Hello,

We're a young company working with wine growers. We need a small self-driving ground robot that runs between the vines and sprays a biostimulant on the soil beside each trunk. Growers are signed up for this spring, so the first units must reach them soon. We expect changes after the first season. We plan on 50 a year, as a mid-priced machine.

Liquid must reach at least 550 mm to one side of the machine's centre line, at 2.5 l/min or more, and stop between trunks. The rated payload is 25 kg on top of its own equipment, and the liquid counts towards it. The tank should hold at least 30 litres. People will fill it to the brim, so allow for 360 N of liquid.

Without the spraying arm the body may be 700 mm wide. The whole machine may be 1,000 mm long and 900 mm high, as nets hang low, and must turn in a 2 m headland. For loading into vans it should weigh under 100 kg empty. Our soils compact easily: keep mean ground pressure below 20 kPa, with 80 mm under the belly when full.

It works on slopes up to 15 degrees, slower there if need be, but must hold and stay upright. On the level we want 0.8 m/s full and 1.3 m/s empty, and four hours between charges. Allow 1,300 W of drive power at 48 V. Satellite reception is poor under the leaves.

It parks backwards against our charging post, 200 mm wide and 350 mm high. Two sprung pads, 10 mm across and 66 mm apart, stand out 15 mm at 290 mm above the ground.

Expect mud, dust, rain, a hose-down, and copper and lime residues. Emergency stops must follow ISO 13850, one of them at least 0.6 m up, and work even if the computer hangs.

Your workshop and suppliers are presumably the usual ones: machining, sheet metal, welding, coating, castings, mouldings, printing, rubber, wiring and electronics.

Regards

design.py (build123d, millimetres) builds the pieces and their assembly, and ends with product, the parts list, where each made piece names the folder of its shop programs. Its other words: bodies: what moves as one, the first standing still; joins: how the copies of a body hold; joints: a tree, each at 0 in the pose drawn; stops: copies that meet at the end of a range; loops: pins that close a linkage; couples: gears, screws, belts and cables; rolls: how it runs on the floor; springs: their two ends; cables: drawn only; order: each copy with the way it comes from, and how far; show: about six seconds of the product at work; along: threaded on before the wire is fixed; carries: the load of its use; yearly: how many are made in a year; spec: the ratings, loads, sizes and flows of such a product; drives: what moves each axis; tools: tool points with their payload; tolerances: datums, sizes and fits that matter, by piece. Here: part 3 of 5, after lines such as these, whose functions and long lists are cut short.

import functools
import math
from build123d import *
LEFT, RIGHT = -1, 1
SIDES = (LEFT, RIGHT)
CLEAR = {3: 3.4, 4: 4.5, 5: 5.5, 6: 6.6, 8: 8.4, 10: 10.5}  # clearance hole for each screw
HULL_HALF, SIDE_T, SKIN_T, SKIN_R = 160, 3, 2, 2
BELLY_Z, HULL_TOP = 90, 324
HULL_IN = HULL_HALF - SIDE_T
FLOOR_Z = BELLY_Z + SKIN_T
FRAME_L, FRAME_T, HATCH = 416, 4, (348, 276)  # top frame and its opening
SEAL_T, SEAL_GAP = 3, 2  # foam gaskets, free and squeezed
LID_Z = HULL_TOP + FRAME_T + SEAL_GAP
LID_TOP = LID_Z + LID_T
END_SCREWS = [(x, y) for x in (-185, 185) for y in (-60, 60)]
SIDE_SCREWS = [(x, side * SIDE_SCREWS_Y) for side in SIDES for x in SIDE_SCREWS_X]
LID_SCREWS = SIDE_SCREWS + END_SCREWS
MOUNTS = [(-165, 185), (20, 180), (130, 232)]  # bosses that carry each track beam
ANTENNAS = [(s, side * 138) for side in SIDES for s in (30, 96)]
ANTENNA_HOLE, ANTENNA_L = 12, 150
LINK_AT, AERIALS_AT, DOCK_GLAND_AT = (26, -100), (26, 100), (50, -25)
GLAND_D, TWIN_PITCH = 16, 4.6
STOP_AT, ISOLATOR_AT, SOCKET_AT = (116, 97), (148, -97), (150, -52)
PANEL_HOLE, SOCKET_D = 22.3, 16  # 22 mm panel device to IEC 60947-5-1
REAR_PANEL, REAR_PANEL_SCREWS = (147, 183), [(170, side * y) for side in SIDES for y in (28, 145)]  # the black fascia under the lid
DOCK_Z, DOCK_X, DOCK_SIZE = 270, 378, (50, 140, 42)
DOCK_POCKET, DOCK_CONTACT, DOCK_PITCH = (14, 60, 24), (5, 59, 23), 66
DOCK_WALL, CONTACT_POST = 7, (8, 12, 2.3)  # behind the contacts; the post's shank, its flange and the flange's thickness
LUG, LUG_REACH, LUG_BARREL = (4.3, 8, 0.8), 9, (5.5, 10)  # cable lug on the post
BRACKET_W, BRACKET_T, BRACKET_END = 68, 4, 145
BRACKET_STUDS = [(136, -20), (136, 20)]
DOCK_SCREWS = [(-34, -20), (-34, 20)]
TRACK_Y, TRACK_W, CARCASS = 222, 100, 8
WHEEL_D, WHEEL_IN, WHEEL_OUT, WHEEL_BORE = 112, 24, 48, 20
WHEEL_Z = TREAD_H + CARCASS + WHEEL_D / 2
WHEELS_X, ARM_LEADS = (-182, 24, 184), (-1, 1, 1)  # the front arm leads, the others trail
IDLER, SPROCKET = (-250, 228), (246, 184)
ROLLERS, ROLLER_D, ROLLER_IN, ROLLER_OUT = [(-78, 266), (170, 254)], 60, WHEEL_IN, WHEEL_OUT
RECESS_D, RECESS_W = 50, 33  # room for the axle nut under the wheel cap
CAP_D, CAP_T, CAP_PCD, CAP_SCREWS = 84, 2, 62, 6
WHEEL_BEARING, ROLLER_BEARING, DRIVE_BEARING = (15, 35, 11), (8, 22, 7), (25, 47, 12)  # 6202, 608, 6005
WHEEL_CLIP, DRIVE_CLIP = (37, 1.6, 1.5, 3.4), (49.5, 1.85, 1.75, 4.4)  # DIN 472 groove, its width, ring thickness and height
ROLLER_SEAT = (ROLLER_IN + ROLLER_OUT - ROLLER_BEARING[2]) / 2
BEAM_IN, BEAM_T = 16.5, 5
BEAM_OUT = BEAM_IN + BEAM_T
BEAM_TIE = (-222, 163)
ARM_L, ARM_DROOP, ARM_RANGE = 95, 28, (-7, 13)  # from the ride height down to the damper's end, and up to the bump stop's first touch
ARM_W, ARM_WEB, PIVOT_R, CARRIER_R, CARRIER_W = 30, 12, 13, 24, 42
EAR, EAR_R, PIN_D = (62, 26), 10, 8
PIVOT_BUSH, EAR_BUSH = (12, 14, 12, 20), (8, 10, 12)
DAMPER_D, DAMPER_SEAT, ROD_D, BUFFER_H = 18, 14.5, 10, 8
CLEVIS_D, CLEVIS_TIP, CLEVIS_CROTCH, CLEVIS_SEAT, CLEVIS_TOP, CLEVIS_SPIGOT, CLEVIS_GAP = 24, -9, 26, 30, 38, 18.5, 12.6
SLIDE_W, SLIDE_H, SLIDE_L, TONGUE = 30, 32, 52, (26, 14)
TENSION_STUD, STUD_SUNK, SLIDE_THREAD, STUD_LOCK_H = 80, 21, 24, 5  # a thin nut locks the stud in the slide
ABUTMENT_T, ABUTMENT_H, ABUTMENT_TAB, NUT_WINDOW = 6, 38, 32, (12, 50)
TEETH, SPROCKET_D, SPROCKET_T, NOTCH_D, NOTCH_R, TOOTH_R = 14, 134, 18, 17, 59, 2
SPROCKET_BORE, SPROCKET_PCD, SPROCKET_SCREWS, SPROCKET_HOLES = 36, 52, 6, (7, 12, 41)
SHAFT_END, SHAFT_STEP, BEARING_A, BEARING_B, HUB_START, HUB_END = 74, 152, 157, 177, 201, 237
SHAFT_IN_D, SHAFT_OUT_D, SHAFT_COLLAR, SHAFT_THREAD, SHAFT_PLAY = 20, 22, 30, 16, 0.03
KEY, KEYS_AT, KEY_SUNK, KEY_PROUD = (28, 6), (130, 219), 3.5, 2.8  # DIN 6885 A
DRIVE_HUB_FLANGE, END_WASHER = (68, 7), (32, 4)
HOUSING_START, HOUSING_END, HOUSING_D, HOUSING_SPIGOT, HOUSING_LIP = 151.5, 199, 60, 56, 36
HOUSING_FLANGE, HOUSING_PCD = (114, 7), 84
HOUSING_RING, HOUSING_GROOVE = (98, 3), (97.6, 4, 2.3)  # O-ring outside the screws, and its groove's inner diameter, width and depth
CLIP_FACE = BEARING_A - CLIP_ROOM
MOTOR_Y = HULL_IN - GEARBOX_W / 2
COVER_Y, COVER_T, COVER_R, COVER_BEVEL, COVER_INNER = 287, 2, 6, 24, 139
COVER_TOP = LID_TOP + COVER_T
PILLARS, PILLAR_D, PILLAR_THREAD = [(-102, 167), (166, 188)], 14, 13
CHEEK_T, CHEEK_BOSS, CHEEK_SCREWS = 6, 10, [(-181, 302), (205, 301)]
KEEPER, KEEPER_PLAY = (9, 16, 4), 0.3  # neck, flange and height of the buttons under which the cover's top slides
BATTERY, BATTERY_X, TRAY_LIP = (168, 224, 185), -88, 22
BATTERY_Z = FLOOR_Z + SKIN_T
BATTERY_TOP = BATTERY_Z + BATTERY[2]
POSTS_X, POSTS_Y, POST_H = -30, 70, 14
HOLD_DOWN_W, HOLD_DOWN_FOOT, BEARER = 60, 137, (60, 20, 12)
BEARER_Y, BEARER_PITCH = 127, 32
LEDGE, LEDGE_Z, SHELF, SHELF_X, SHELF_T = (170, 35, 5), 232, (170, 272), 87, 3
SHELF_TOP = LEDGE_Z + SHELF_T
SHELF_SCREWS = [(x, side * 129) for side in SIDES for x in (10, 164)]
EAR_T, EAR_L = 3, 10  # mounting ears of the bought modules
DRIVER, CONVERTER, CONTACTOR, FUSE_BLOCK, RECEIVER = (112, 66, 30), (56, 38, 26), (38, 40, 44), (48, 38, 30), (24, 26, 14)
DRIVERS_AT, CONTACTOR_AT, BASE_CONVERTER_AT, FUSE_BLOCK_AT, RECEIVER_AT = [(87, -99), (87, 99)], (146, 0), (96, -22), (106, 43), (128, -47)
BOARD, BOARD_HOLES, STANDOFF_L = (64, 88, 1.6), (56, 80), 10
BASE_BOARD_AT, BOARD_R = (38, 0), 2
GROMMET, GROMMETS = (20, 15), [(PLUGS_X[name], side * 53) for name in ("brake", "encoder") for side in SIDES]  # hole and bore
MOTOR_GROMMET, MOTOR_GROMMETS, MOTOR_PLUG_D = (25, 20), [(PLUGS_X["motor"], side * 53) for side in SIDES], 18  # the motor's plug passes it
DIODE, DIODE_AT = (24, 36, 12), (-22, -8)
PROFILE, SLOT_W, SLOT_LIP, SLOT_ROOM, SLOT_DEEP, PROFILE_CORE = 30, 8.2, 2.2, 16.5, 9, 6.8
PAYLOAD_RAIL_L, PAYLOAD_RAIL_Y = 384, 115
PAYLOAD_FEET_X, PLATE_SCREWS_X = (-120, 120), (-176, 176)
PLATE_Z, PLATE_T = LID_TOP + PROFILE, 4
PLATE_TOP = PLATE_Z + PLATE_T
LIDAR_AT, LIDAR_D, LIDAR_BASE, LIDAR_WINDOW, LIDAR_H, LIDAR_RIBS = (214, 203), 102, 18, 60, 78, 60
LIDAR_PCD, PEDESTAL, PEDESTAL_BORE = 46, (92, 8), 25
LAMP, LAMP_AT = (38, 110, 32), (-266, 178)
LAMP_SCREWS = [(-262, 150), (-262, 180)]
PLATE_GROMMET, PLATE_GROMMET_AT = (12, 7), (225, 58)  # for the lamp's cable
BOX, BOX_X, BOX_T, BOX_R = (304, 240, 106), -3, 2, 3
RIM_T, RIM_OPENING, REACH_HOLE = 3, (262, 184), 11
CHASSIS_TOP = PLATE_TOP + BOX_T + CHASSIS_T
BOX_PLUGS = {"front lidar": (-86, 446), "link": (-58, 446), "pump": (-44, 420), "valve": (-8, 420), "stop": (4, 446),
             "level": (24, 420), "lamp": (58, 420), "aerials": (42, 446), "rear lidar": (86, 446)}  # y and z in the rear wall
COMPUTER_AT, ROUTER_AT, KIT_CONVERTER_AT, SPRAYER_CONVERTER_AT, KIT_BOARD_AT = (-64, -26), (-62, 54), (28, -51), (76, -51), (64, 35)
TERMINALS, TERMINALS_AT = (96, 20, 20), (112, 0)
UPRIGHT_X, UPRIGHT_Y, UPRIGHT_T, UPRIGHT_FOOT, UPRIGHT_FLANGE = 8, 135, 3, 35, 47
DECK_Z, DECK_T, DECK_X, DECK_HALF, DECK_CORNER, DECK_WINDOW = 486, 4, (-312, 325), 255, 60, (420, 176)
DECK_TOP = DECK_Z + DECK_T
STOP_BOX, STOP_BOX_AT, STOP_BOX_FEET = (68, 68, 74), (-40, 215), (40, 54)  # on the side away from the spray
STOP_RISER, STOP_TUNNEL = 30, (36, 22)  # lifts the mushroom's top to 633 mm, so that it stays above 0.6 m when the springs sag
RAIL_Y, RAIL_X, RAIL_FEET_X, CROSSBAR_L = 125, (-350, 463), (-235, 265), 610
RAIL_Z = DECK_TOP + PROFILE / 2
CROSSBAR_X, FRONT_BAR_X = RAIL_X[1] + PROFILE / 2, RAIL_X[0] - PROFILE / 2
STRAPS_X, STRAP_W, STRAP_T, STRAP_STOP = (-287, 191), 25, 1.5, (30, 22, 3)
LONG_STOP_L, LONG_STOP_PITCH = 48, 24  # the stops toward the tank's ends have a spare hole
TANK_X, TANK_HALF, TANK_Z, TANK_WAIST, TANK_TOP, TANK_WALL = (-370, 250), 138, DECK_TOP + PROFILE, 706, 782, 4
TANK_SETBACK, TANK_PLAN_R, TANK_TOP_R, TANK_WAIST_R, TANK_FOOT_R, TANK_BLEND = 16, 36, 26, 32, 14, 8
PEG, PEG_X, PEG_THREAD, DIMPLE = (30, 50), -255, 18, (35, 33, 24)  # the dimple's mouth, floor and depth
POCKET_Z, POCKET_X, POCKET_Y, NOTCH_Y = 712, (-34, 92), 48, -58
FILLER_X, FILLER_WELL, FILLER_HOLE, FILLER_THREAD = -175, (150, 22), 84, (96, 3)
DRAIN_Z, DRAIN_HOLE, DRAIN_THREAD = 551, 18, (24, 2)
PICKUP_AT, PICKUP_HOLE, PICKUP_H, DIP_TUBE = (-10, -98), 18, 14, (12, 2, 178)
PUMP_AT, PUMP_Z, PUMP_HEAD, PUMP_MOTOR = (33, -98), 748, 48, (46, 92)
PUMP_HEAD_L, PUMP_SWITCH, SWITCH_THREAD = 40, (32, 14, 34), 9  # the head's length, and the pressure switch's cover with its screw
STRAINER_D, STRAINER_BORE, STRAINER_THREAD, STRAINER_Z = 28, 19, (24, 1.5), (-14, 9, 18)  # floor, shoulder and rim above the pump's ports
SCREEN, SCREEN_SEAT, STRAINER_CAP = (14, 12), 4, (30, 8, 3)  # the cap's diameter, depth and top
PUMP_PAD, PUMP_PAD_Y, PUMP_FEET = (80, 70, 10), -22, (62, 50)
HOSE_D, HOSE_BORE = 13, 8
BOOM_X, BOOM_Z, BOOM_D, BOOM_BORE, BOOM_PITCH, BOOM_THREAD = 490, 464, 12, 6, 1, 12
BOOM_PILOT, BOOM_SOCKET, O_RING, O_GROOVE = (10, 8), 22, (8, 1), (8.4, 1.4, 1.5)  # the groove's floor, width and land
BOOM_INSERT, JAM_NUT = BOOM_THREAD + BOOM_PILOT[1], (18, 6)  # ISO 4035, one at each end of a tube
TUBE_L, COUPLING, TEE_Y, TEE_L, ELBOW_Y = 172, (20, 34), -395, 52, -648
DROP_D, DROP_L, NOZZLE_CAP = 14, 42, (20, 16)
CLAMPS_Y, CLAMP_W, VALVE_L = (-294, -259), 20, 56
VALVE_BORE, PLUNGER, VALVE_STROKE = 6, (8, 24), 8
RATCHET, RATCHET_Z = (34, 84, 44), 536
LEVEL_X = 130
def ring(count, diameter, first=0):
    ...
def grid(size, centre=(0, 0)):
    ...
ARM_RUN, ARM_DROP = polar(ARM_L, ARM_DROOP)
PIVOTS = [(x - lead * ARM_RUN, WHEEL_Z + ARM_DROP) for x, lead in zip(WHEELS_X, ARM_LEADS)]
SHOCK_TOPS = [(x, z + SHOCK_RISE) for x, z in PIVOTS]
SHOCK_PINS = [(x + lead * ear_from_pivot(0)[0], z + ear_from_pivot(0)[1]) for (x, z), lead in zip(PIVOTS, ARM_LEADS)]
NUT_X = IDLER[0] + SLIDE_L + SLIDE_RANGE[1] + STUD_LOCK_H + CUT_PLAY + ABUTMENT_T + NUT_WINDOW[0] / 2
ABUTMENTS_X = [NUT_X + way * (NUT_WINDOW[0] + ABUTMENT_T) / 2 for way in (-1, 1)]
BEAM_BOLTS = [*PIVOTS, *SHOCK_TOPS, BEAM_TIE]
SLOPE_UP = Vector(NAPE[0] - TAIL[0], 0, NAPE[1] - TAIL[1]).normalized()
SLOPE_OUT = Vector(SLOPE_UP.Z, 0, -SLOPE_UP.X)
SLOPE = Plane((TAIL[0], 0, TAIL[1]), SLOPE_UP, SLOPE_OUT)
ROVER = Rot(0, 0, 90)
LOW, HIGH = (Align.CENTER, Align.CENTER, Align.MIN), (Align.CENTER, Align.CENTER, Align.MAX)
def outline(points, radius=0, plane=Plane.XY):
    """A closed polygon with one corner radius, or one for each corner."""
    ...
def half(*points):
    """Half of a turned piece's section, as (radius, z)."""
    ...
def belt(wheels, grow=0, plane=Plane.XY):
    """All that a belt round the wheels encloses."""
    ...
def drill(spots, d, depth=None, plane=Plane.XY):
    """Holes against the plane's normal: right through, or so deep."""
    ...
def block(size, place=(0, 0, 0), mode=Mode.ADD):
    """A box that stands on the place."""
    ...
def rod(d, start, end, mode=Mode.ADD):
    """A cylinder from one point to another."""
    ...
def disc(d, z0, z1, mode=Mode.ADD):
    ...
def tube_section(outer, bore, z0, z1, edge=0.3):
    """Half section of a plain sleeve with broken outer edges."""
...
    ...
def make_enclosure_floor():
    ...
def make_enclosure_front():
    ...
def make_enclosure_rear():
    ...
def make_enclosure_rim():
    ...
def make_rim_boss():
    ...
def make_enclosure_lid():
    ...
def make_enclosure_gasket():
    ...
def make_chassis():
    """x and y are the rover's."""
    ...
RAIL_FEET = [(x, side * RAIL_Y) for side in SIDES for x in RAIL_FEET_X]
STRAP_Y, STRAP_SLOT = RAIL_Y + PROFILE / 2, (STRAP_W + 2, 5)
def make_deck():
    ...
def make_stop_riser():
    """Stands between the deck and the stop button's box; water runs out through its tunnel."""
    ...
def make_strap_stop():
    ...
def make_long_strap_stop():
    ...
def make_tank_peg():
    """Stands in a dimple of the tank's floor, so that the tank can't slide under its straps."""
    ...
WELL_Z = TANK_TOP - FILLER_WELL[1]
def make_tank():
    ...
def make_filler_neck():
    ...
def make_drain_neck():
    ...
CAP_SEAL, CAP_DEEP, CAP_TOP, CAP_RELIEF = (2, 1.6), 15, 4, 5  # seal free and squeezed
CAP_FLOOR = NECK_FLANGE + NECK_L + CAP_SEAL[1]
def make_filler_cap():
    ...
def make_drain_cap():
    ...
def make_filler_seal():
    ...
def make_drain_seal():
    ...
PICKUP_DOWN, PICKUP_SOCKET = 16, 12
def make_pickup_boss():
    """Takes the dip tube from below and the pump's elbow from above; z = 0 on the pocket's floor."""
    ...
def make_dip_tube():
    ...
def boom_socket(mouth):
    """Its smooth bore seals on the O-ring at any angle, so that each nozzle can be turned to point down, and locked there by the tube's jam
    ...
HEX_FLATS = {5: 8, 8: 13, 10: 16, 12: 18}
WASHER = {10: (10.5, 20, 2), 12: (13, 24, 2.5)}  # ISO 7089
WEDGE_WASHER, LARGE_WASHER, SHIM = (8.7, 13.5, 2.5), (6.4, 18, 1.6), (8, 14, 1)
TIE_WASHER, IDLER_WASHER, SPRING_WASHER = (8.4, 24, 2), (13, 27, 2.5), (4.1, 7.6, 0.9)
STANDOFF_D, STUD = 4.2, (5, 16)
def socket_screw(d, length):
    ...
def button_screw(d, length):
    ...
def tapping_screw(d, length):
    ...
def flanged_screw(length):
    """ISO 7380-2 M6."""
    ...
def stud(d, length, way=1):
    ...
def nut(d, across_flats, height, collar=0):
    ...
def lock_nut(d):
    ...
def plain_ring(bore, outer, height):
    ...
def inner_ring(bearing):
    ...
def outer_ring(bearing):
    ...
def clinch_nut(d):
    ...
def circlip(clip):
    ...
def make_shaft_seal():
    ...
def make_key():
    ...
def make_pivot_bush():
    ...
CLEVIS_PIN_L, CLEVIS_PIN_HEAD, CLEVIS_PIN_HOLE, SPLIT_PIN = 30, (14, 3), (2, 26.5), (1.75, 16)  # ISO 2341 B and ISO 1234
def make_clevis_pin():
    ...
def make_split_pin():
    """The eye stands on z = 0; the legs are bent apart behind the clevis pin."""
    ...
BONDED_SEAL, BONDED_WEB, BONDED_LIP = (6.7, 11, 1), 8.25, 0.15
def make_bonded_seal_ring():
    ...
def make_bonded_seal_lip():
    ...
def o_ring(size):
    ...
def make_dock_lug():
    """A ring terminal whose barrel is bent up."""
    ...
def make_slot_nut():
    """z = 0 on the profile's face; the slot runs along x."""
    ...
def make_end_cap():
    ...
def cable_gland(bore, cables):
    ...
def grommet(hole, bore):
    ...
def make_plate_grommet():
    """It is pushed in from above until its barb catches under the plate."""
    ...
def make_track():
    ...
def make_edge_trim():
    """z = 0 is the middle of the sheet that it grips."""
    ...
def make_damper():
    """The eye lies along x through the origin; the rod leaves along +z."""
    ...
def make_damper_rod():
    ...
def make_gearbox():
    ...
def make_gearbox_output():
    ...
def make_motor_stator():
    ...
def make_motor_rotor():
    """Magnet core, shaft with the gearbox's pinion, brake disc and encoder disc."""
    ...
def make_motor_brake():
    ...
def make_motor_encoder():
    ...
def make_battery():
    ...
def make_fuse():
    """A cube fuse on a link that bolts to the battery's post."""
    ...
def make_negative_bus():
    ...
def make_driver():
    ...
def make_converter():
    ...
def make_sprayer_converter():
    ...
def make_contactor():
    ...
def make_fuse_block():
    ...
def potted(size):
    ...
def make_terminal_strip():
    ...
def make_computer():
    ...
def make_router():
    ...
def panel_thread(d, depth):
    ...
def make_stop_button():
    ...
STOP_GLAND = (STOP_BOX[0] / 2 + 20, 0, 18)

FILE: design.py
def make_stop_box():
    """A sealed box with the contacts inside, a gland to the rear and four inserts in its floor."""
    with BuildPart() as box:
        block(STOP_BOX)
        fillet(box.edges().filter_by(Axis.Z) + box.edges().group_by(Axis.Z)[-1], 4)
        rod(18, (0, *STOP_GLAND[1:]), STOP_GLAND)
        drill([(0, 0)], 22, 13, Plane.XY.offset(STOP_BOX[2]))
        drill(grid(STOP_BOX_FEET), 4, 9, Plane((0, 0, 0), (1, 0, 0), (0, 0, -1)))
    return box.part


def make_stop_contacts():
    with BuildPart() as contacts:
        disc(29, -19, -SKIN_T)
        block((20, 38, 28), (0, 0, -47))
        disc(22, -13, 0, Mode.SUBTRACT)
    return contacts.part


def make_isolator_knob():
    with BuildPart() as knob:
        disc(42, 0, 8)
        block((38, 10, 14), (0, 0, 8))
        fillet(knob.edges().group_by(Axis.Z)[-1], 2)
        panel_thread(22, 13)
    return knob.part


def make_isolator_body():
    with BuildPart() as body:
        disc(42, -32, -SKIN_T)
        for side in SIDES:
            rod(9, (0, side * 11, -32), (0, side * 11, -40))
        disc(22, -13, 0, Mode.SUBTRACT)
    return body.part


def make_charge_socket():
    with BuildPart() as socket:
        disc(22, 0, 3)
        disc(19, 3, 14)
        chamfer(socket.edges().group_by(Axis.Z)[-1], 1.5)
        panel_thread(SOCKET_D, 12)
    return socket.part


PLUG_L = 28

def make_bulkhead_plug():
    """A sealed circular connector with its plug screwed on."""
    with BuildPart() as plug:
        revolve(outline([(0, 0), (12.5, 0), (12.5, 20), (6, 20), (6, PLUG_L), (0, PLUG_L)], [0, 0, 6, 0, 0, 0], Plane.XZ), Axis.Z)
        panel_thread(SOCKET_D, 12)
    return plug.part


def make_antenna():
    with BuildPart() as antenna:
        revolve(outline([(0, 0), (14, 0), (14, 14), (6, 16), (6, 34), (0, 34)], [0, 0, 9, 0, 0, 0], Plane.XZ), Axis.Z)
        with BuildSketch(Plane.XY.offset(30)):
            SlotOverall(16, 8, rotation=90)
        extrude(amount=ANTENNA_L - 30)
        fillet(antenna.edges().group_by(Axis.Z)[-1], 3)
        panel_thread(ANTENNA_HOLE, 9)
    return antenna.part


# Bought units of the kit
def make_lidar_base():
    with BuildPart() as base:
        disc(LIDAR_D, 0, LIDAR_BASE)
        chamfer(base.edges().group_by(Axis.Z)[0], 2)
        rod(13, (0, 0, LIDAR_BASE / 2), (0, LIDAR_D / 2 + 14, LIDAR_BASE / 2))
        drill([(0, 0)], 20.1, 9, Plane.XY.offset(LIDAR_BASE))
        drill(lidar_screws((0, 0)), 4, 10, Plane.YX)
    return base.part


def make_lidar_window():
    return plain_ring(LIDAR_D - 7, LIDAR_D - 1, LIDAR_WINDOW - LIDAR_BASE)


def make_lidar_cap():
    with BuildPart() as cap:
        disc(LIDAR_D, LIDAR_WINDOW, LIDAR_H)
        with Locations((0, 0, LIDAR_H - 6)), PolarLocations(LIDAR_D / 2, LIDAR_RIBS):
            Box(8, 2.4, 6, align=LOW, mode=Mode.SUBTRACT)
    return cap.part


def make_lidar_rotor():
    with BuildPart() as rotor:
        disc(20, LIDAR_BASE - 9, LIDAR_BASE + 2)
        disc(84, LIDAR_BASE + 2, LIDAR_BASE + 6)
        block((48, 62, LIDAR_WINDOW - LIDAR_BASE - 6.2), (0, 0, LIDAR_BASE + 6))
        for side in SIDES:
            rod(27, (0, side * 15, LIDAR_WINDOW - 18), (33, side * 15, LIDAR_WINDOW - 18))
    return rotor.part


def make_lamp():
    """z = 0 is its top; it shines toward -x."""
    depth, width, height = LAMP
    with BuildPart() as lamp:
        block(LAMP, (0, 0, -height))
        fillet(lamp.edges().filter_by(Axis.X), 3)
        block((4, width - 6, height - 6), (2 - depth / 2, 0, 3 - height), Mode.SUBTRACT)
        drill([(x - LAMP_AT[0], y - LAMP_AT[1]) for x, y in LAMP_SCREWS], 4, 9)
    return lamp.part


def make_lamp_reflector():
    depth, width, height = LAMP
    with BuildPart() as reflector:
        block((4, width - 6, height - 6), (2 - depth / 2, 0, 3 - height))
        with Locations(Plane.YZ.offset(-depth / 2)), Locations((0, -height / 2)), GridLocations(16.5, 12.5, 6, 2):
            Cone(5.6, 2, 3, align=LOW, mode=Mode.SUBTRACT)
    return reflector.part


# Bought units of the sprayer
def strap_wheels(over_pocket):
    """The corners that a strap is drawn round, seen from behind."""
    corners = [((STRAP_Y, DECK_Z), 0.1), ((STRAP_Y, TANK_Z - 1), 0.2), ((TANK_HALF - TANK_TOP_R, TANK_TOP - TANK_TOP_R), TANK_TOP_R)]
    left = [((-y, z), r) for (y, z), r in corners[::-1]]
    if over_pocket:
        left[:1] = [((NOTCH_Y + TANK_BLEND, TANK_TOP - TANK_BLEND), TANK_BLEND), ((TANK_BLEND - TANK_HALF, POCKET_Z - TANK_BLEND), TANK_BLEND)]
    return corners + left


def lashing_strap(over_pocket):
    with BuildPart() as strap:
        extrude(belt(strap_wheels(over_pocket), STRAP_T, Plane.YZ), amount=STRAP_W / 2, both=True)
        extrude(belt(strap_wheels(over_pocket), 0, Plane.YZ), amount=STRAP_W, both=True, mode=Mode.SUBTRACT)
    return strap.part


def make_ratchet():
    """z = 0 lies on the strap, which runs along y."""
    width, length, height = RATCHET
    with BuildPart() as ratchet:
        extrude(outline([(0, 0), (length, 0), (length, height), (length / 2, height), (0, 0.8 * height)], [0, 0, 12, 30, 6], Plane.YZ), amount=width / 2, both=True)
        block((width - 6, length, height), (0, length / 2, 2), Mode.SUBTRACT)
        for d, y, z in ((34, length - 24, height / 2), (12, 9, 0.6 * height)):
            rod(d, (-width / 2, y, z), (width / 2, y, z))
    return ratchet.part


PUMP_FOOT, BARB_L = 4, 18
PUMP_OUTLET, SWITCH_FACE = PUMP_HEAD / 2 + 8, PUMP_HEAD_L / 2 + PUMP_SWITCH[1]


def make_pump_head():
    """The origin is where the ports cross the motor's axis; the outlet barb points to +x."""
    size = PUMP_HEAD
    with BuildPart() as head:
        extrude(outline([(-size / 2, -size / 2), (size / 2, -size / 2), (size / 2, size / 2), (-size / 2, size / 2)], 12, Plane.XZ), amount=PUMP_HEAD_L / 2, both=True)
        with BuildSketch(Plane.XZ.offset(PUMP_HEAD_L / 2)):
            RectangleRounded(PUMP_SWITCH[0], PUMP_SWITCH[2], 4)
        extrude(amount=PUMP_SWITCH[1])
        chamfer(head.edges().group_by(Axis.Y)[0], 2)
        drill([(0, 0)], 3, SWITCH_THREAD, Plane.XZ.offset(SWITCH_FACE))
        disc(12, 0, size / 2 + 5)  # the bypass regulator's screw
        rod(18, (0, 0, 0), (PUMP_OUTLET, 0, 0))
        rod(HOSE_BORE, (0, 0, 0), (PUMP_OUTLET + BARB_L, 0, 0))
        rod(6, (-size, 0, 0), (2 * size, 0, 0), Mode.SUBTRACT)
        rod(DIP_TUBE[0], (-size / 2, 0, 0), (10 - size / 2, 0, 0), Mode.SUBTRACT)
    return head.part


def make_pump_motor():
    d, length = PUMP_MOTOR
    y, z = PUMP_PAD_Y - PUMP_AT[1], POCKET_Z + PUMP_PAD[2] - PUMP_Z
    with BuildPart() as motor:
        rod(d, (0, PUMP_HEAD_L / 2, 0), (0, PUMP_HEAD_L / 2 + length, 0))
        fillet(motor.edges().group_by(Axis.Y)[-1], 5)
        block((PUMP_FEET[0] + 12, PUMP_FEET[1] + 14, PUMP_FOOT), (0, y, z))
        block((24, PUMP_FEET[1], 8), (0, y, z))
        drill(grid(PUMP_FEET, (0, y)), CLEAR[4])
    return motor.part


def make_inlet_strainer():
    """A plug-in elbow that opens at the top; the origin is on the pickup's axis, level with the pump's ports."""
    reach, seat = PUMP_AT[0] - PUMP_HEAD / 2 - PICKUP_AT[0], POCKET_Z + PICKUP_H - PUMP_Z
    floor, shoulder, rim = STRAINER_Z
    with BuildPart() as strainer:
        disc(STRAINER_D, seat, shoulder)
        disc(STRAINER_THREAD[0], shoulder, rim)
        disc(DIP_TUBE[0] + 0.09, seat - 10, seat)
        rod(17, (0, 0, 0), (reach, 0, 0))
        rod(DIP_TUBE[0], (0, 0, 0), (reach + 10, 0, 0))
        disc(STRAINER_BORE, floor, rim, Mode.SUBTRACT)
        disc(SCREEN[0] + 0.1, floor - SCREEN_SEAT, floor, Mode.SUBTRACT)
        disc(HOSE_BORE, seat - 10, floor, Mode.SUBTRACT)
        rod(6, (0, 0, 0), (reach + 10, 0, 0), Mode.SUBTRACT)
    return strainer.part


STRAINER_TOP = STRAINER_Z[2] + CAP_SEAL[1]


def make_strainer_screen():
    """Stands over the inlet, under the cap, and lifts out by its rim."""
    floor, shoulder, _ = STRAINER_Z
    with BuildPart() as screen:
        disc(SCREEN[0], floor - SCREEN_SEAT, STRAINER_TOP)
        drill([(0, 0)], SCREEN[1])
        for size in ((STRAINER_D, SCREEN[1] / 2), (SCREEN[1] / 2, STRAINER_D)):
            block((*size, shoulder - floor), (0, 0, floor + 3), Mode.SUBTRACT)
    return screen.part


def make_strainer_cap():
    """Fingers turn it from above by its bar; z = 0 is the floor on which the seal lies."""
    d, deep, top = STRAINER_CAP
    with BuildPart() as cap:
        disc(d, -deep, top)
        block((6, d - 2, 8), (0, 0, top))
        fillet(cap.edges().group_by(Axis.Z)[-1], 2)
        disc(STRAINER_THREAD[0], -deep, 0, Mode.SUBTRACT)
    return cap.part


INNER_TUBE_END = TEE_Y + TEE_L / 2 - BOOM_INSERT
VALVE_Y = INNER_TUBE_END + TUBE_L - BOOM_INSERT
OUTER_TUBE_START = TEE_Y - TEE_L / 2 - COUPLING[1] + BOOM_INSERT
ELBOW_START = OUTER_TUBE_START - TUBE_L + BOOM_INSERT - COUPLING[1]
HOSE_START = Vector(PUMP_AT[0] + PUMP_OUTLET, PUMP_AT[1], PUMP_Z)
HOSE_END = Vector(BOOM_X, VALVE_Y + VALVE_L, BOOM_Z)
HOSE_WAY = [(130, -90, 738), (190, -80, 728), (240, -84, 724), (272, -112, 680), (268, -148, 605), (282, -136, 548), (330, -88, 520), (385, -66, 484), (445, -74, 465), (484, -120, 464)]


def make_hose():
    start, end = HOSE_START + Vector(BARB_L + 2, 0, 0), HOSE_END + Vector(0, BARB_L + 2, 0)
    with BuildPart() as hose:
        with BuildLine():
            Line(HOSE_START, start)
            Spline(start, *HOSE_WAY, end, tangents=((1, 0, 0), (0, -1, 0)))
            Line(end, HOSE_END)
        with BuildSketch(Plane(HOSE_START, z_dir=(1, 0, 0))):
            Circle(HOSE_D / 2)
            Circle(HOSE_BORE / 2, mode=Mode.SUBTRACT)
        sweep()
    return hose.part


def make_hose_clip():
    with BuildPart() as clip:
        disc(HOSE_D + 1.6, 0, 7)
        rod(6, (-6, HOSE_D / 2 + 3.4, 3.5), (8, HOSE_D / 2 + 3.4, 3.5))
        drill([(0, 0)], HOSE_D)
    return clip.part


VALVE_COIL = 48


def make_valve():
    """z = 0 is the outlet; the barb points to +z and the coil to -x."""
    with BuildPart() as valve:
        block((24, 24, VALVE_L))
        fillet(valve.edges().filter_by(Axis.Z), 4)
        rod(28, (-12, 0, VALVE_L / 2), (-VALVE_COIL, 0, VALVE_L / 2))
        disc(HOSE_BORE, VALVE_L, VALVE_L + BARB_L)
        drill([(0, 0)], VALVE_BORE)
        add(boom_socket(Plane.YX), mode=Mode.SUBTRACT)
        rod(PLUNGER[0] + 0.05, (VALVE_STROKE / 2, 0, VALVE_L / 2), (-VALVE_STROKE / 2 - PLUNGER[1], 0, VALVE_L / 2), Mode.SUBTRACT)
    return valve.part


def make_valve_plunger():
    with BuildPart() as plunger:
        rod(PLUNGER[0], (-VALVE_STROKE / 2, 0, VALVE_L / 2), (-VALVE_STROKE / 2 - PLUNGER[1], 0, VALVE_L / 2))
    return plunger.part


def nozzle_body(ends):
    """A tee or elbow along y whose drop, with its anti-drip valve, points down."""
    with BuildPart() as body:
        with Locations(Rot(90, 0, 0)):
            Sphere(8.4)
        for y in ends:
            rod(17, (0, 0, 0), (0, y, 0))
        disc(DROP_D, -DROP_L, 0)
        disc(6.5, -DROP_L, 0, Mode.SUBTRACT)
        for y in ends:
            rod(6, (0, -math.copysign(4, y), 0), (0, y, 0), Mode.SUBTRACT)
            add(boom_socket(Plane((0, y, 0), z_dir=(0, y, 0))), mode=Mode.SUBTRACT)
    return body.part


TIP_FLANGE = (12, 2)


def make_nozzle_tip():
    """z = 0 is the end of the drop."""
    with BuildPart() as tip:
        revolve(half((3, 0), (TIP_FLANGE[0] / 2, 0), (TIP_FLANGE[0] / 2, -TIP_FLANGE[1]), (4.8, -TIP_FLANGE[1]), (4.8, -10), (3.5, -12), (1.5, -12), (0.75, -10), (0.75, -9), (3, -6)), Axis.Z)
    return tip.part


def make_nozzle_cap():
    d, height = NOZZLE_CAP
    with BuildPart() as cap:
        revolve(tube_section(d, 10, -5, height - 5, 1.5), Axis.Z)
        disc(DROP_D, -TIP_FLANGE[1], height, Mode.SUBTRACT)
        drill(ring(8, d + 2), 4)
    return cap.part


LEVEL_TOP = 125


def make_level_sensor():
    """z = 0 is the side of the rail; y points up along the tank."""
    with BuildPart() as sensor:
        block((24, 60, 3), (0, 18, 0))
        block((26, LEVEL_TOP - 35, 24), (0, (LEVEL_TOP + 35) / 2, TANK_HALF - STRAP_Y))
        fillet(sensor.edges().group_by(Axis.Z)[-1], 5)
        drill([(0, 0)], CLEAR[6])
    return sensor.part


# Places of the copies
X, Y, Z = Vector(1, 0, 0), Vector(0, 1, 0), Vector(0, 0, 1)


def at(origin, z_dir=Z, x_dir=None):
    return Location(Plane(origin, x_dir or (Y if abs(Vector(z_dir).X) > 0.99 else X), z_dir))


def level(spots, z, way=Z):
    return [at((x, y, z), way) for x, y in spots]


def across(side, spot, w=0, way=1):
    """On a track unit, w outward from its centre plane, pointing outward (1) or inward (-1)."""
    return at((spot[0], side * (TRACK_Y + w), spot[1]), Y * side * way)


def upright_at(y, spot=(0, 0)):
    """A flat piece that stands along the rover."""
    return at((spot[0], y, spot[1]), -Y)


def on_shaft(side, station=0, way=1):
    return across(side, SPROCKET, station - TRACK_Y, way)


def slope_at(spot, height=0, way=1):
    return at(SLOPE.from_local_coords((*on_slope([spot])[0], height)), SLOPE_OUT * way, SLOPE_UP)


def aimed(side, start, end):
    """Along a damper, from one of its pins toward the other."""
    return at((start[0], side * TRACK_Y, start[1]), (end[0] - start[0], 0, end[1] - start[1]), Y)


def module_at(centre, turned, z):
    return at((*centre, z), Z, Y if turned else X)


STATIONS = [(side, k) for side in SIDES for k in range(3)]
ARMS = [at((PIVOTS[k][0], side * TRACK_Y, PIVOTS[k][1]), -Y * ARM_LEADS[k], (ARM_LEADS[k] * ARM_RUN, 0, -ARM_DROP)) for side, k in STATIONS]
SLIDES = [upright_at(side * TRACK_Y, IDLER) for side in SIDES]
CARRIERS = [(arm * Pos(ARM_L, 0), bearing_backs(CARRIER_W)) for arm in ARMS] + [(place, bearing_backs(SLIDE_W)) for place in SLIDES]
ROAD = [(side, (WHEELS_X[k], WHEEL_Z)) for side, k in STATIONS]
IDLERS = [(side, IDLER) for side in SIDES]
LONG_HUBS, IDLER_HUBS = [across(*pair, 0, -1) for pair in ROAD], [across(*pair, 0, way) for way in (-1, 1) for pair in IDLERS]
WHEEL_BEARINGS = [carrier * Pos(0, 0, z) for carrier, back in CARRIERS for z in (-back - WHEEL_BEARING[2], back)]
WHEEL_CLIPS = [carrier * Pos(0, 0, z) for carrier, back in CARRIERS for z in (-back, back - WHEEL_CLIP[2])]
DAMPERS = [aimed(side, SHOCK_TOPS[k], SHOCK_PINS[k]) for side, k in STATIONS]
CLEVISES = [aimed(side, SHOCK_PINS[k], SHOCK_TOPS[k]) for side, k in STATIONS]
TOP_ROLLERS = [across(side, spot, 0, way) for side in SIDES for spot in ROLLERS for way in (-1, 1)]
ROLLER_STACK = ROLLER_SEAT + ROLLER_BEARING[2]
DRIVES = [on_shaft(side, MOTOR_Y) for side in SIDES]
SHAFT_ENDS = [on_shaft(side, HUB_END) for side in SIDES]
DRIVE_BEARINGS = [on_shaft(side, station) for side in SIDES for station in (BEARING_A, BEARING_B)]
LIDAR_FEET = [at((*spot, PLATE_TOP + PEDESTAL[1]), Z, X * -side) for side, spot in zip(SIDES, LIDARS)]
BOX_TOP, BOX_REAR = PLATE_TOP + BOX[2], BOX_X + BOX[0] / 2
BOARD_Z = {"base": LEDGE_Z + STANDOFF_L, "kit": PLATE_TOP + BOX_T + STANDOFF_L}
BOARDS = ((BASE_BOARD_AT, BOARD_Z["base"]), (KIT_BOARD_AT, BOARD_Z["kit"]))
SHORT_STOPS, LONG_STOPS = ([at((x + way * end * (STRAP_W + length + 2) / 2, side * STRAP_Y, RAIL_Z), Y * side, X * end) for side in SIDES for x, end in zip(STRAPS_X, SIDES)]
                           for length, way in ((STRAP_STOP[0], -1), (LONG_STOP_L, 1)))
STRAP_STOPS = [seat for k in (0, 2) for seat in (LONG_STOPS[k] * Pos(LONG_STOP_PITCH / 2, 0), *SHORT_STOPS[k:k + 2], LONG_STOPS[k + 1] * Pos(LONG_STOP_PITCH / 2, 0))]
STRAINER = at((*PICKUP_AT, PUMP_Z))
LEVEL_SEAT = at((LEVEL_X, STRAP_Y, RAIL_Z), Y, -X)
PAYLOAD_FEET = [(x, side * PAYLOAD_RAIL_Y) for side in SIDES for x in PAYLOAD_FEET_X]
CLAMP_SEATS = [at((CROSSBAR_X, y, DECK_TOP), -Z, Y) for y in CLAMPS_Y]
RAIL_SEATS = level(PAYLOAD_FEET, LID_TOP, -Z) + level(PLATE_SCREWS, PLATE_Z) + level(RAIL_FEET, DECK_TOP, -Z)
LID_RAIL_SEATS = level(PAYLOAD_FEET, LID_Z, -Z)
HOUSING_SEATS = [on_shaft(side, HULL_HALF + HOUSING_FLANGE[1]) * Pos(*spot) for side in SIDES for spot in ring(4, HOUSING_PCD, 45)]
BOOM_TUBES = [at((BOOM_X, INNER_TUBE_END, BOOM_Z), Y), at((BOOM_X, OUTER_TUBE_START, BOOM_Z), -Y)]
BOOM_COUPLINGS = [at((BOOM_X, TEE_Y - TEE_L / 2, BOOM_Z), -Y), at((BOOM_X, ELBOW_START, BOOM_Z), Y)]
O_RING_AT = O_GROOVE[2] + O_GROOVE[1] / 2
FILLER, DRAIN = at((FILLER_X, 0, WELL_Z)), at((TANK_X[1], 0, DRAIN_Z), X)
VALVE = at((BOOM_X, VALVE_Y, BOOM_Z), Y)
DROPS = [at((BOOM_X, y, BOOM_Z - DROP_L)) for y in (TEE_Y, ELBOW_Y)]
DOCK_MIDDLES = [(side * DOCK_PITCH / 2, DOCK_Z + DOCK_SIZE[2] / 2) for side in SIDES]
CONTACT_POSTS = [at((DOCK_X - DOCK_POCKET[0], y, z), -X, Y * side) for side, (y, z) in zip(SIDES, DOCK_MIDDLES)]
LUG_SEAT = DOCK_WALL + CONTACT_POST[2]
STOP_STATION = at((*STOP_BOX_AT, DECK_TOP + STOP_RISER))
up = lambda height: Pos(0, 0, height)

if __name__ == "__main__":
    def each(piece, places):
        return [ROVER * place * piece for place in places]

    assembly = Compound(children=[
        *each(make_hull_side(), [upright_at(side * (HULL_HALF - SIDE_T / 2)) for side in SIDES]),  # Hull side
        ROVER * make_hull_front(),  # Hull front-1
        ROVER * make_hull_rear(),  # Hull rear-1
        ROVER * up(HULL_TOP) * make_top_frame(),  # Top frame-1
        *each(make_lid_boss(), level(LID_SCREWS, HULL_TOP + FRAME_T) + [slope_at(spot) for spot in REAR_PANEL_SCREWS]),  # Lid boss
        *each(make_beam_boss(), [across(side, spot, HULL_HALF - TRACK_Y) for side in SIDES for spot in MOUNTS]),  # Beam boss
        *each(make_ledge(), [at((SHELF_X, side * (HULL_IN - LEDGE[1] / 2), LEDGE_Z - LEDGE[2]), Z, X * -side) for side in SIDES]),  # Ledge
        ROVER * Pos(BATTERY_X, 0, FLOOR_Z) * make_battery_tray(),  # Battery tray-1
        *each(make_bearer(), level([(BATTERY_X, side * BEARER_Y) for side in SIDES], FLOOR_Z)),  # Bearer
        ROVER * up(HULL_TOP + FRAME_T - (SEAL_T - SEAL_GAP) / 2) * make_lid_gasket(),  # Lid gasket-1
        ROVER * up(LID_Z) * make_lid(),  # Lid-1
        *each(button_screw(5, 12), level(END_SCREWS, LID_TOP)),  # Lid screw
        *each(make_cover_keeper(), level(SIDE_SCREWS, LID_TOP)),  # Cover keeper
        *each(button_screw(5, 16), level(SIDE_SCREWS, LID_TOP + KEEPER[2])),  # Keeper screw
        *each(make_payload_rail(), [at((0, side * PAYLOAD_RAIL_Y, LID_TOP + PROFILE / 2), X) for side in SIDES]),  # Payload rail
        *each(flanged_screw(12), [seat * up(BONDED_SEAL[2]) for seat in LID_RAIL_SEATS]),  # Lid rail screw

        *each(make_gearbox(), DRIVES),  # Gearbox
        *each(make_gearbox_output(), DRIVES),  # Gearbox output
        *each(make_motor_stator(), DRIVES),  # Motor stator
        *each(make_motor_rotor(), DRIVES),  # Motor rotor
        *each(make_motor_brake(), DRIVES),  # Motor brake
        *each(make_motor_encoder(), DRIVES),  # Motor encoder
        *each(make_bearing_housing(), [on_shaft(side) for side in SIDES]),  # Bearing housing
        *each(o_ring(HOUSING_RING), [on_shaft(side, HULL_HALF + HOUSING_GROOVE[2] / 2) for side in SIDES]),  # Housing O-ring
        *each(flanged_screw(25), [seat * up(BONDED_SEAL[2]) for seat in HOUSING_SEATS]),  # Housing screw
        *each(make_bonded_seal_ring(), HOUSING_SEATS + LID_RAIL_SEATS),  # Bonded seal ring
        *each(make_bonded_seal_lip(), HOUSING_SEATS + LID_RAIL_SEATS),  # Bonded seal lip
        *each(make_drive_shaft(), [on_shaft(side) for side in SIDES]),  # Drive shaft
        *each(inner_ring(DRIVE_BEARING), DRIVE_BEARINGS),  # Drive bearing inner
        *each(outer_ring(DRIVE_BEARING), DRIVE_BEARINGS),  # Drive bearing outer
        *each(make_bearing_spacer(), [on_shaft(side) for side in SIDES]),  # Bearing spacer
        *each(circlip(DRIVE_CLIP), [on_shaft(side, CLIP_FACE - DRIVE_CLIP[2]) for side in SIDES]),  # Drive circlip
        *each(make_shaft_seal(), [on_shaft(side, HOUSING_END - 0.5, -1) for side in SIDES]),  # Shaft seal
        *each(make_key(), [on_shaft(side) * at((d / 2 - KEY_SUNK, 0, station), X, Z) for side in SIDES for station, d in zip(KEYS_AT, (SHAFT_IN_D, SHAFT_OUT_D))]),  # Key
        *each(make_sprocket_hub(), [on_shaft(side) for side in SIDES]),  # Sprocket hub
        *each(make_sprocket(), [on_shaft(side, TRACK_Y) for side in SIDES]),  # Sprocket
        *each(socket_screw(6, 25), [on_shaft(side, TRACK_Y + SPROCKET_T / 2) * Pos(*spot) for side in SIDES for spot in ring(SPROCKET_SCREWS, SPROCKET_PCD, 30)]),  # Sprocket screw
        *each(make_end_washer(), SHAFT_ENDS),  # End washer
        *each(plain_ring(*WEDGE_WASHER), [place * up(END_WASHER[1]) for place in SHAFT_ENDS]),  # Lock washer
        *each(socket_screw(8, 20), [place * up(END_WASHER[1] + WEDGE_WASHER[2]) for place in SHAFT_ENDS]),  # Shaft screw

        *each(make_beam_plate(), [upright_at(side * (TRACK_Y + way * (BEAM_IN + BEAM_T / 2))) for side in SIDES for way in (-1, 1)]),  # Beam plate
        *each(make_pivot_sleeve(), [across(side, spot) for side in SIDES for spot in BEAM_BOLTS + ROLLERS]),  # Pivot sleeve
        *each(socket_screw(8, 55), [across(side, spot, BEAM_OUT + TIE_WASHER[2] * (spot == BEAM_TIE)) for side in SIDES for spot in BEAM_BOLTS]),  # Beam bolt
        *each(plain_ring(*TIE_WASHER), [across(side, BEAM_TIE, BEAM_OUT) for side in SIDES]),  # Tie washer
        *each(lock_nut(8), [across(side, spot, -ROLLER_STACK if spot in ROLLERS else -BEAM_OUT, -1) for side in SIDES for spot in BEAM_BOLTS + ROLLERS]),  # Beam nut
        *each(make_beam_spacer(), [across(side, spot) for side in SIDES for spot in MOUNTS]),  # Beam spacer
        *each(plain_ring(*WASHER[10]), [across(side, spot, BEAM_OUT) for side in SIDES for spot in MOUNTS]),  # Mount washer
        *each(socket_screw(10, 65), [across(side, spot, BEAM_OUT + WASHER[10][2]) for side in SIDES for spot in MOUNTS]),  # Mount bolt
        *each(make_roller_spacer(), TOP_ROLLERS),  # Roller spacer
        *each(make_top_roller(), TOP_ROLLERS),  # Top roller
        *each(inner_ring(ROLLER_BEARING), [place * up(ROLLER_SEAT) for place in TOP_ROLLERS]),  # Roller bearing inner
        *each(outer_ring(ROLLER_BEARING), [place * up(ROLLER_SEAT) for place in TOP_ROLLERS]),  # Roller bearing outer
        *each(socket_screw(8, 90), [across(side, spot, ROLLER_STACK) for side in SIDES for spot in ROLLERS]),  # Roller bolt
        *each(make_swing_arm(), ARMS),  # Swing arm
        *each(make_pivot_bush(), [across(side, PIVOTS[k], way * ARM_W / 2, way) for side, k in STATIONS for way in (-1, 1)]),  # Pivot bush
        *each(plain_ring(*EAR_BUSH), [arm * Pos(*EAR, -ARM_WEB / 2) for arm in ARMS]),  # Ear bush
        *each(make_damper(), DAMPERS),  # Damper
        *each(make_damper_rod(), DAMPERS),  # Damper rod
        *each(plain_ring(0.96 * ROD_D, DAMPER_D, BUFFER_H), [place * up(CLEVIS_TOP) for place in CLEVISES]),  # Bump stop
        *each(make_spring(), [place * up(DAMPER_SEAT) for place, (_, k) in zip(DAMPERS, STATIONS) if k != 1]),  # Spring
        *each(make_middle_spring(), [place * up(DAMPER_SEAT) for place in DAMPERS[1::3]]),  # Middle spring
        *each(make_clevis(), CLEVISES),  # Clevis
        *each(make_clevis_pin(), [across(side, SHOCK_PINS[k], CLEVIS_D / 2) for side, k in STATIONS]),  # Clevis pin
        *each(plain_ring(*SHIM), [across(side, SHOCK_PINS[k], -CLEVIS_D / 2, -1) for side, k in STATIONS]),  # Pin washer
        *each(make_split_pin(), [at(across(side, SHOCK_PINS[k], CLEVIS_D / 2 - CLEVIS_PIN_HOLE[1]).position + Z * PIN_D / 2) for side, k in STATIONS]),  # Split pin
        *each(make_idler_slide(), SLIDES),  # Idler slide
        *each(make_left_shoe(), SLIDES),  # Left shoe
        *each(make_right_shoe(), SLIDES),  # Right shoe

        *each(make_abutment(), [at((x, side * TRACK_Y, IDLER[1]), X) for side in SIDES for x in ABUTMENTS_X]),  # Abutment
        *each(stud(10, TENSION_STUD, -1), [at((IDLER[0] + SLIDE_L - STUD_SUNK + TENSION_STUD, side * TRACK_Y, IDLER[1]), X) for side in SIDES]),  # Tension stud
        *each(nut(10, HEX_FLATS[10], STUD_LOCK_H), [at((IDLER[0] + SLIDE_L, side * TRACK_Y, IDLER[1]), X) for side in SIDES]),  # Stud lock nut
        *each(lock_nut(10), [at((NUT_X + NUT_WINDOW[0] / 2 - 0.1, side * TRACK_Y, IDLER[1]), -X) for side in SIDES]),  # Thrust nut
        *each(inner_ring(WHEEL_BEARING), WHEEL_BEARINGS),  # Wheel bearing inner
        *each(outer_ring(WHEEL_BEARING), WHEEL_BEARINGS),  # Wheel bearing outer
        *each(circlip(WHEEL_CLIP), WHEEL_CLIPS),  # Wheel circlip
        *each(make_axle_spacer(), [across(*pair) for pair in ROAD]),  # Axle spacer
        *each(make_idler_spacer(), [across(*pair) for pair in IDLERS]),  # Idler spacer
        *each(make_road_axle(), [across(*pair) for pair in ROAD]),  # Road axle
        *each(make_idler_axle(), [across(*pair) for pair in IDLERS]),  # Idler axle
        *each(make_long_hub(), LONG_HUBS),  # Long hub
        *each(make_idler_hub(), IDLER_HUBS),  # Idler hub
        *each(make_wheel(), LONG_HUBS + IDLER_HUBS),  # Wheel
        *each(make_short_hub(), [across(*pair) for pair in ROAD]),  # Short hub
        *each(make_capped_wheel(), [across(*pair) for pair in ROAD]),  # Capped wheel
        *each(plain_ring(*WASHER[12]), [across(*pair, RECESS_W) for pair in ROAD]),  # Axle washer
        *each(plain_ring(*IDLER_WASHER), [across(*pair, WHEEL_OUT) for pair in IDLERS]),  # Idler washer
        *each(nut(12, 19, 8.3, 12), [across(*pair, RECESS_W + WASHER[12][2]) for pair in ROAD]),  # Axle nut
        *each(lock_nut(12), [across(*pair, WHEEL_OUT + IDLER_WASHER[2]) for pair in IDLERS]),  # Idler nut
        *each(make_wheel_cap(), [across(*pair, WHEEL_OUT) for pair in ROAD]),  # Wheel cap
        *each(button_screw(4, 25), [across(*pair, WHEEL_OUT + CAP_T) * Pos(*spot) for pair in ROAD for spot in ring(CAP_SCREWS, CAP_PCD)]),  # Cap screw
        *each(make_track(), [upright_at(side * TRACK_Y) for side in SIDES]),  # Track

        ROVER * make_left_cover(),  # Left cover-1
        ROVER * make_right_cover(),  # Right cover-1
        *each(make_edge_trim(), [upright_at(side * (COVER_Y - COVER_T / 2)) for side in SIDES]),  # Edge trim
        ROVER * make_left_front_fender(),  # Left front fender-1
        ROVER * make_left_rear_fender(),  # Left rear fender-1
        ROVER * make_right_front_fender(),  # Right front fender-1
        ROVER * make_right_rear_fender(),  # Right rear fender-1
        *each(tapping_screw(3.5, 9.5), level(fender_screws(LEFT) + fender_screws(RIGHT), COVER_TOP)),  # Fender screw
        *each(tapping_screw(3.5, 9.5), [across(side, spot, COVER_Y - TRACK_Y) for side in SIDES for spot in CHEEK_SCREWS]),  # Cheek screw
        *each(make_cover_pillar(), [across(side, spot, BEAM_OUT) for side in SIDES for spot in PILLARS]),  # Cover pillar
        *each(button_screw(6, 12), [across(side, spot, BEAM_IN, -1) for side in SIDES for spot in PILLARS]),  # Pillar screw
        *each(button_screw(6, 12), [across(side, spot, COVER_Y - TRACK_Y) for side in SIDES for spot in PILLARS]),  # Cover screw

        ROVER * Pos(BATTERY_X, 0, BATTERY_Z) * make_battery(),  # Battery-1
        ROVER * Pos(BATTERY_X, 0, BATTERY_TOP - (SEAL_T - SEAL_GAP) / 2) * make_battery_pad(),  # Battery pad-1
        ROVER * Pos(BATTERY_X, 0, 0) * make_battery_strap(),  # Battery strap-1
        *each(button_screw(6, 12), level(grid((BEARER_PITCH, 2 * BEARER_Y), (BATTERY_X, 0)), FLOOR_Z + BEARER[2] + SKIN_T)),  # Strap screw
        ROVER * Pos(POSTS_X, -POSTS_Y, BATTERY_TOP + 4) * make_fuse(),  # Main fuse-1
        ROVER * Pos(POSTS_X, POSTS_Y, BATTERY_TOP + 4) * make_negative_bus(),  # Negative bus-1
        *each(button_screw(6, 12), level([(POSTS_X, side * POSTS_Y) for side in SIDES], BATTERY_TOP + 7)),  # Post screw
        ROVER * Pos(*DIODE_AT, BATTERY_TOP) * potted(DIODE),  # Dock diode-1
        ROVER * up(LEDGE_Z) * make_shelf(),  # Shelf-1
        *each(button_screw(5, 8), level(SHELF_SCREWS, SHELF_TOP)),  # Shelf screw
        *each(grommet(*GROMMET), level(GROMMETS, LEDGE_Z)),  # Grommet
        *each(grommet(*MOTOR_GROMMET), level(MOTOR_GROMMETS, LEDGE_Z)),  # Motor grommet
        *each(make_driver(), level(DRIVERS_AT, SHELF_TOP)),  # Motor driver
        ROVER * module_at(CONTACTOR_AT, True, SHELF_TOP) * make_contactor(),  # Contactor-1
        ROVER * module_at(FUSE_BLOCK_AT, False, SHELF_TOP) * make_fuse_block(),  # Fuse block-1
        ROVER * Pos(*RECEIVER_AT, SHELF_TOP) * potted(RECEIVER),  # Receiver-1
        *each(make_converter(), [module_at(BASE_CONVERTER_AT, True, SHELF_TOP), module_at(KIT_CONVERTER_AT, True, CHASSIS_TOP)]),  # Converter
        ROVER * module_at(SPRAYER_CONVERTER_AT, True, CHASSIS_TOP) * make_sprayer_converter(),  # Sprayer converter-1
        *each(button_screw(4, 8), level(SHELF_NUTS, SHELF_TOP + EAR_T) + level(CHASSIS_THREADS, CHASSIS_TOP + EAR_T)),  # Module screw
        *each(clinch_nut(4), level(SHELF_NUTS, LEDGE_Z, -Z)),  # Shelf nut
        ROVER * Pos(*BASE_BOARD_AT, BOARD_Z["base"]) * make_base_controller(),  # Base controller-1
        ROVER * Pos(*KIT_BOARD_AT, BOARD_Z["kit"]) * make_sprayer_board(),  # Sprayer board-1
        *each(plain_ring(3, STANDOFF_D, STANDOFF_L), [place for centre, z in BOARDS for place in level(grid(BOARD_HOLES, centre), z - STANDOFF_L)]),  # Standoff
        *each(button_screw(3, 6), [place for centre, z in BOARDS for place in level(grid(BOARD_HOLES, centre), z + BOARD[2])]),  # Board screw

        ROVER * slope_at((0, 0), SEAL_GAP) * make_rear_panel(),  # Rear panel-1
        *each(button_screw(5, 10), [slope_at(spot, SEAL_GAP + SKIN_T) for spot in REAR_PANEL_SCREWS]),  # Panel screw
        ROVER * slope_at(STOP_AT) * make_stop_button(),  # Stop button-1
        ROVER * slope_at(STOP_AT) * make_stop_contacts(),  # Stop contacts-1
        ROVER * slope_at(ISOLATOR_AT) * make_isolator_knob(),  # Isolator knob-1
        ROVER * slope_at(ISOLATOR_AT) * make_isolator_body(),  # Isolator body-1
        ROVER * slope_at(SOCKET_AT) * make_charge_socket(),  # Charge socket-1
        ROVER * slope_at(LINK_AT) * make_bulkhead_plug(),  # Link plug-1
        ROVER * slope_at(AERIALS_AT) * make_bulkhead_plug(),  # Aerial plug-1
        *each(make_antenna(), [slope_at(spot) for spot in ANTENNAS]),  # Antenna
        *each(nut(ANTENNA_HOLE, 16, 4), [slope_at(spot, -SKIN_T, -1) for spot in ANTENNAS]),  # Antenna nut
        ROVER * slope_at(DOCK_GLAND_AT) * cable_gland(3.6, grid((0, TWIN_PITCH))[:2]),  # Dock gland-1
        *each(make_bulkhead_plug(), [at((BOX_REAR, y, z), X) for y, z in BOX_PLUGS.values()]),  # Kit plug
        *each(nut(GLAND_D, 21, 5), [*(slope_at(spot, -SKIN_T, -1) for spot in (DOCK_GLAND_AT, SOCKET_AT, LINK_AT, AERIALS_AT)), *(at((BOX_REAR - BOX_T, y, z), -X) for y, z in BOX_PLUGS.values())]),  # Panel nut
        ROVER * make_dock_bracket(),  # Dock bracket-1
        *each(stud(*STUD), [slope_at(spot, -SKIN_T) for spot in BRACKET_STUDS] + level(CHASSIS_FEET, PLATE_TOP) + level(BOX_FEET, PLATE_TOP + BOX_T, -Z)),  # Stud
        *each(lock_nut(5), [slope_at(spot, BRACKET_T) for spot in BRACKET_STUDS] + level(CHASSIS_FEET, CHASSIS_TOP) + level(BOX_FEET, PLATE_Z, -Z)),  # Stud nut
        ROVER * Pos(DOCK_X, 0, DOCK_Z) * make_dock_block(),  # Dock block-1
        *each(tapping_screw(4.2, 13), level([(DOCK_X + x, y) for x, y in DOCK_SCREWS], DOCK_Z - BRACKET_T, -Z)),  # Dock screw
        *each(make_dock_contact(), [at((DOCK_X - DOCK_POCKET[0], y, z), X) for y, z in DOCK_MIDDLES]),  # Dock contact
        *each(make_contact_post(), CONTACT_POSTS),  # Contact post
        *each(make_dock_lug(), [post * up(LUG_SEAT) for post in CONTACT_POSTS]),  # Dock lug
        *each(plain_ring(*SPRING_WASHER), [post * up(LUG_SEAT + LUG[2]) for post in CONTACT_POSTS]),  # Contact washer
        *each(button_screw(4, 16), [post * up(LUG_SEAT + LUG[2] + SPRING_WASHER[2]) for post in CONTACT_POSTS]),  # Contact screw

        ROVER * up(PLATE_Z) * make_sensor_plate(),  # Sensor plate-1
        *each(make_lidar_pedestal(), level(LIDARS, PLATE_TOP)),  # Lidar pedestal
        *each(make_lidar_base(), LIDAR_FEET),  # Lidar base
        *each(make_lidar_window(), [foot * up(LIDAR_BASE) for foot in LIDAR_FEET]),  # Lidar window
        *each(make_lidar_cap(), LIDAR_FEET),  # Lidar cap
        *each(make_lidar_rotor(), LIDAR_FEET),  # Lidar rotor
        *each(socket_screw(4, 20), level([spot for corner in LIDARS for spot in lidar_screws(corner)], PLATE_Z, -Z)),  # Lidar screw
        ROVER * Pos(*LAMP_AT, PLATE_Z) * make_lamp(),  # Lamp-1
        ROVER * Pos(*LAMP_AT, PLATE_Z) * make_lamp_reflector(),  # Lamp reflector-1
        *each(button_screw(4, 10), level(LAMP_SCREWS, PLATE_TOP)),  # Lamp screw
        ROVER * up(PLATE_Z) * Pos(*PLATE_GROMMET_AT) * make_plate_grommet(),  # Plate grommet-1
        ROVER * Pos(BOX_X, 0, PLATE_TOP) * make_enclosure_floor(),  # Enclosure floor-1
        ROVER * Pos(BOX_X, 0, PLATE_TOP) * make_enclosure_front(),  # Enclosure front-1
        ROVER * Pos(BOX_X, 0, PLATE_TOP) * make_enclosure_rear(),  # Enclosure rear-1
        ROVER * Pos(BOX_X, 0, BOX_TOP - RIM_T) * make_enclosure_rim(),  # Enclosure rim-1
        *each(make_rim_boss(), level(RIM_SCREWS, BOX_TOP)),  # Rim boss
        ROVER * up(PLATE_TOP + BOX_T) * make_chassis(),  # Chassis-1
        ROVER * Pos(*COMPUTER_AT, CHASSIS_TOP) * make_computer(),  # Computer-1
        ROVER * Pos(*ROUTER_AT, CHASSIS_TOP) * make_router(),  # Router-1
        ROVER * module_at(TERMINALS_AT, True, CHASSIS_TOP) * make_terminal_strip(),  # Terminal strip-1
        ROVER * Pos(BOX_X, 0, BOX_TOP - (SEAL_T - SEAL_GAP) / 2) * make_enclosure_gasket(),  # Enclosure gasket-1
        ROVER * Pos(BOX_X, 0, BOX_TOP + SEAL_GAP) * make_enclosure_lid(),  # Enclosure lid-1
        *each(button_screw(5, 10), level(RIM_SCREWS, BOX_TOP + SEAL_GAP + RIM_T)),  # Enclosure screw
        *each(make_upright(), [at((UPRIGHT_X, side * UPRIGHT_Y, PLATE_TOP), Z, X * -side) for side in SIDES]),  # Upright
        *each(button_screw(5, 16), level(FOOT_SCREWS, PLATE_TOP + UPRIGHT_T)),  # Foot screw
        *each(lock_nut(5), level(FOOT_SCREWS, PLATE_Z, -Z)),  # Foot nut
        *each(clinch_nut(5), level(DECK_SCREWS, DECK_Z - UPRIGHT_T, -Z)),  # Clinch nut
        ROVER * up(DECK_Z) * make_deck(),  # Deck-1
        *each(button_screw(5, 10), level(DECK_SCREWS, DECK_TOP)),  # Deck screw
        ROVER * Pos(PEG_X, 0, DECK_TOP) * make_tank_peg(),  # Tank peg-1
        ROVER * at((PEG_X, 0, DECK_Z), -Z) * button_screw(8, 20),  # Peg screw-1
        ROVER * Pos(*STOP_BOX_AT, DECK_TOP) * make_stop_riser(),  # Stop riser-1
        ROVER * STOP_STATION * make_stop_box(),  # Stop box-1
        ROVER * STOP_STATION * up(STOP_BOX[2]) * make_stop_button(),  # Deck stop button-1
        *each(socket_screw(4, 40), level(grid(STOP_BOX_FEET, STOP_BOX_AT), DECK_Z, -Z)),  # Stop box screw

        *each(make_tank_rail(), [at((sum(RAIL_X) / 2, side * RAIL_Y, RAIL_Z), X) for side in SIDES]),  # Tank rail
        ROVER * at((FRONT_BAR_X, 0, RAIL_Z), Y) * make_front_crossbar(),  # Front crossbar-1
        ROVER * at((CROSSBAR_X, 0, RAIL_Z), Y) * make_rear_crossbar(),  # Rear crossbar-1
        *each(button_screw(8, 20), [at((x + way * SLOT_LIP, side * RAIL_Y, RAIL_Z), X * way) for x, way in zip(RAIL_X, (-1, 1)) for side in SIDES]),  # Core screw
        *each(make_end_cap(), [at((x, side * length / 2, RAIL_Z), Y * side) for x, length in ((FRONT_BAR_X, FRONT_BAR_L), (CROSSBAR_X, CROSSBAR_L)) for side in SIDES]),  # End cap
        *each(make_slot_nut(), [*RAIL_SEATS, *STRAP_STOPS, LEVEL_SEAT, *CLAMP_SEATS]),  # Slot nut
        *each(button_screw(6, 12), [seat * up(PLATE_T) for seat in RAIL_SEATS[len(PAYLOAD_FEET):]]),  # Rail screw
        *each(make_strap_stop(), SHORT_STOPS),  # Strap stop
        *each(make_long_strap_stop(), LONG_STOPS),  # Long strap stop
        *each(button_screw(6, 10), [seat * up(STRAP_STOP[2]) for seat in (*STRAP_STOPS, LEVEL_SEAT)]),  # Stop screw
        ROVER * make_tank(),  # Tank-1
        ROVER * Pos(STRAPS_X[0], 0, 0) * lashing_strap(False),  # Front strap-1
        ROVER * Pos(STRAPS_X[1], 0, 0) * lashing_strap(True),  # Rear strap-1
        *each(make_ratchet(), [at((x, STRAP_Y + STRAP_T + 0.1, RATCHET_Z), Y, -X) for x in STRAPS_X]),  # Ratchet
        ROVER * FILLER * make_filler_neck(),  # Filler neck-1
        ROVER * FILLER * up(CAP_FLOOR - sum(CAP_SEAL) / 2) * make_filler_seal(),  # Filler seal-1
        ROVER * FILLER * up(CAP_FLOOR) * make_filler_cap(),  # Filler cap-1
        ROVER * DRAIN * make_drain_neck(),  # Drain neck-1
        ROVER * DRAIN * up(CAP_FLOOR - sum(CAP_SEAL) / 2) * make_drain_seal(),  # Drain seal-1
        ROVER * DRAIN * up(CAP_FLOOR) * make_drain_cap(),  # Drain cap-1
        ROVER * Pos(*PICKUP_AT, POCKET_Z) * make_pickup_boss(),  # Pickup boss-1
        ROVER * Pos(*PICKUP_AT, POCKET_Z + PICKUP_SOCKET - PICKUP_DOWN) * make_dip_tube(),  # Dip tube-1
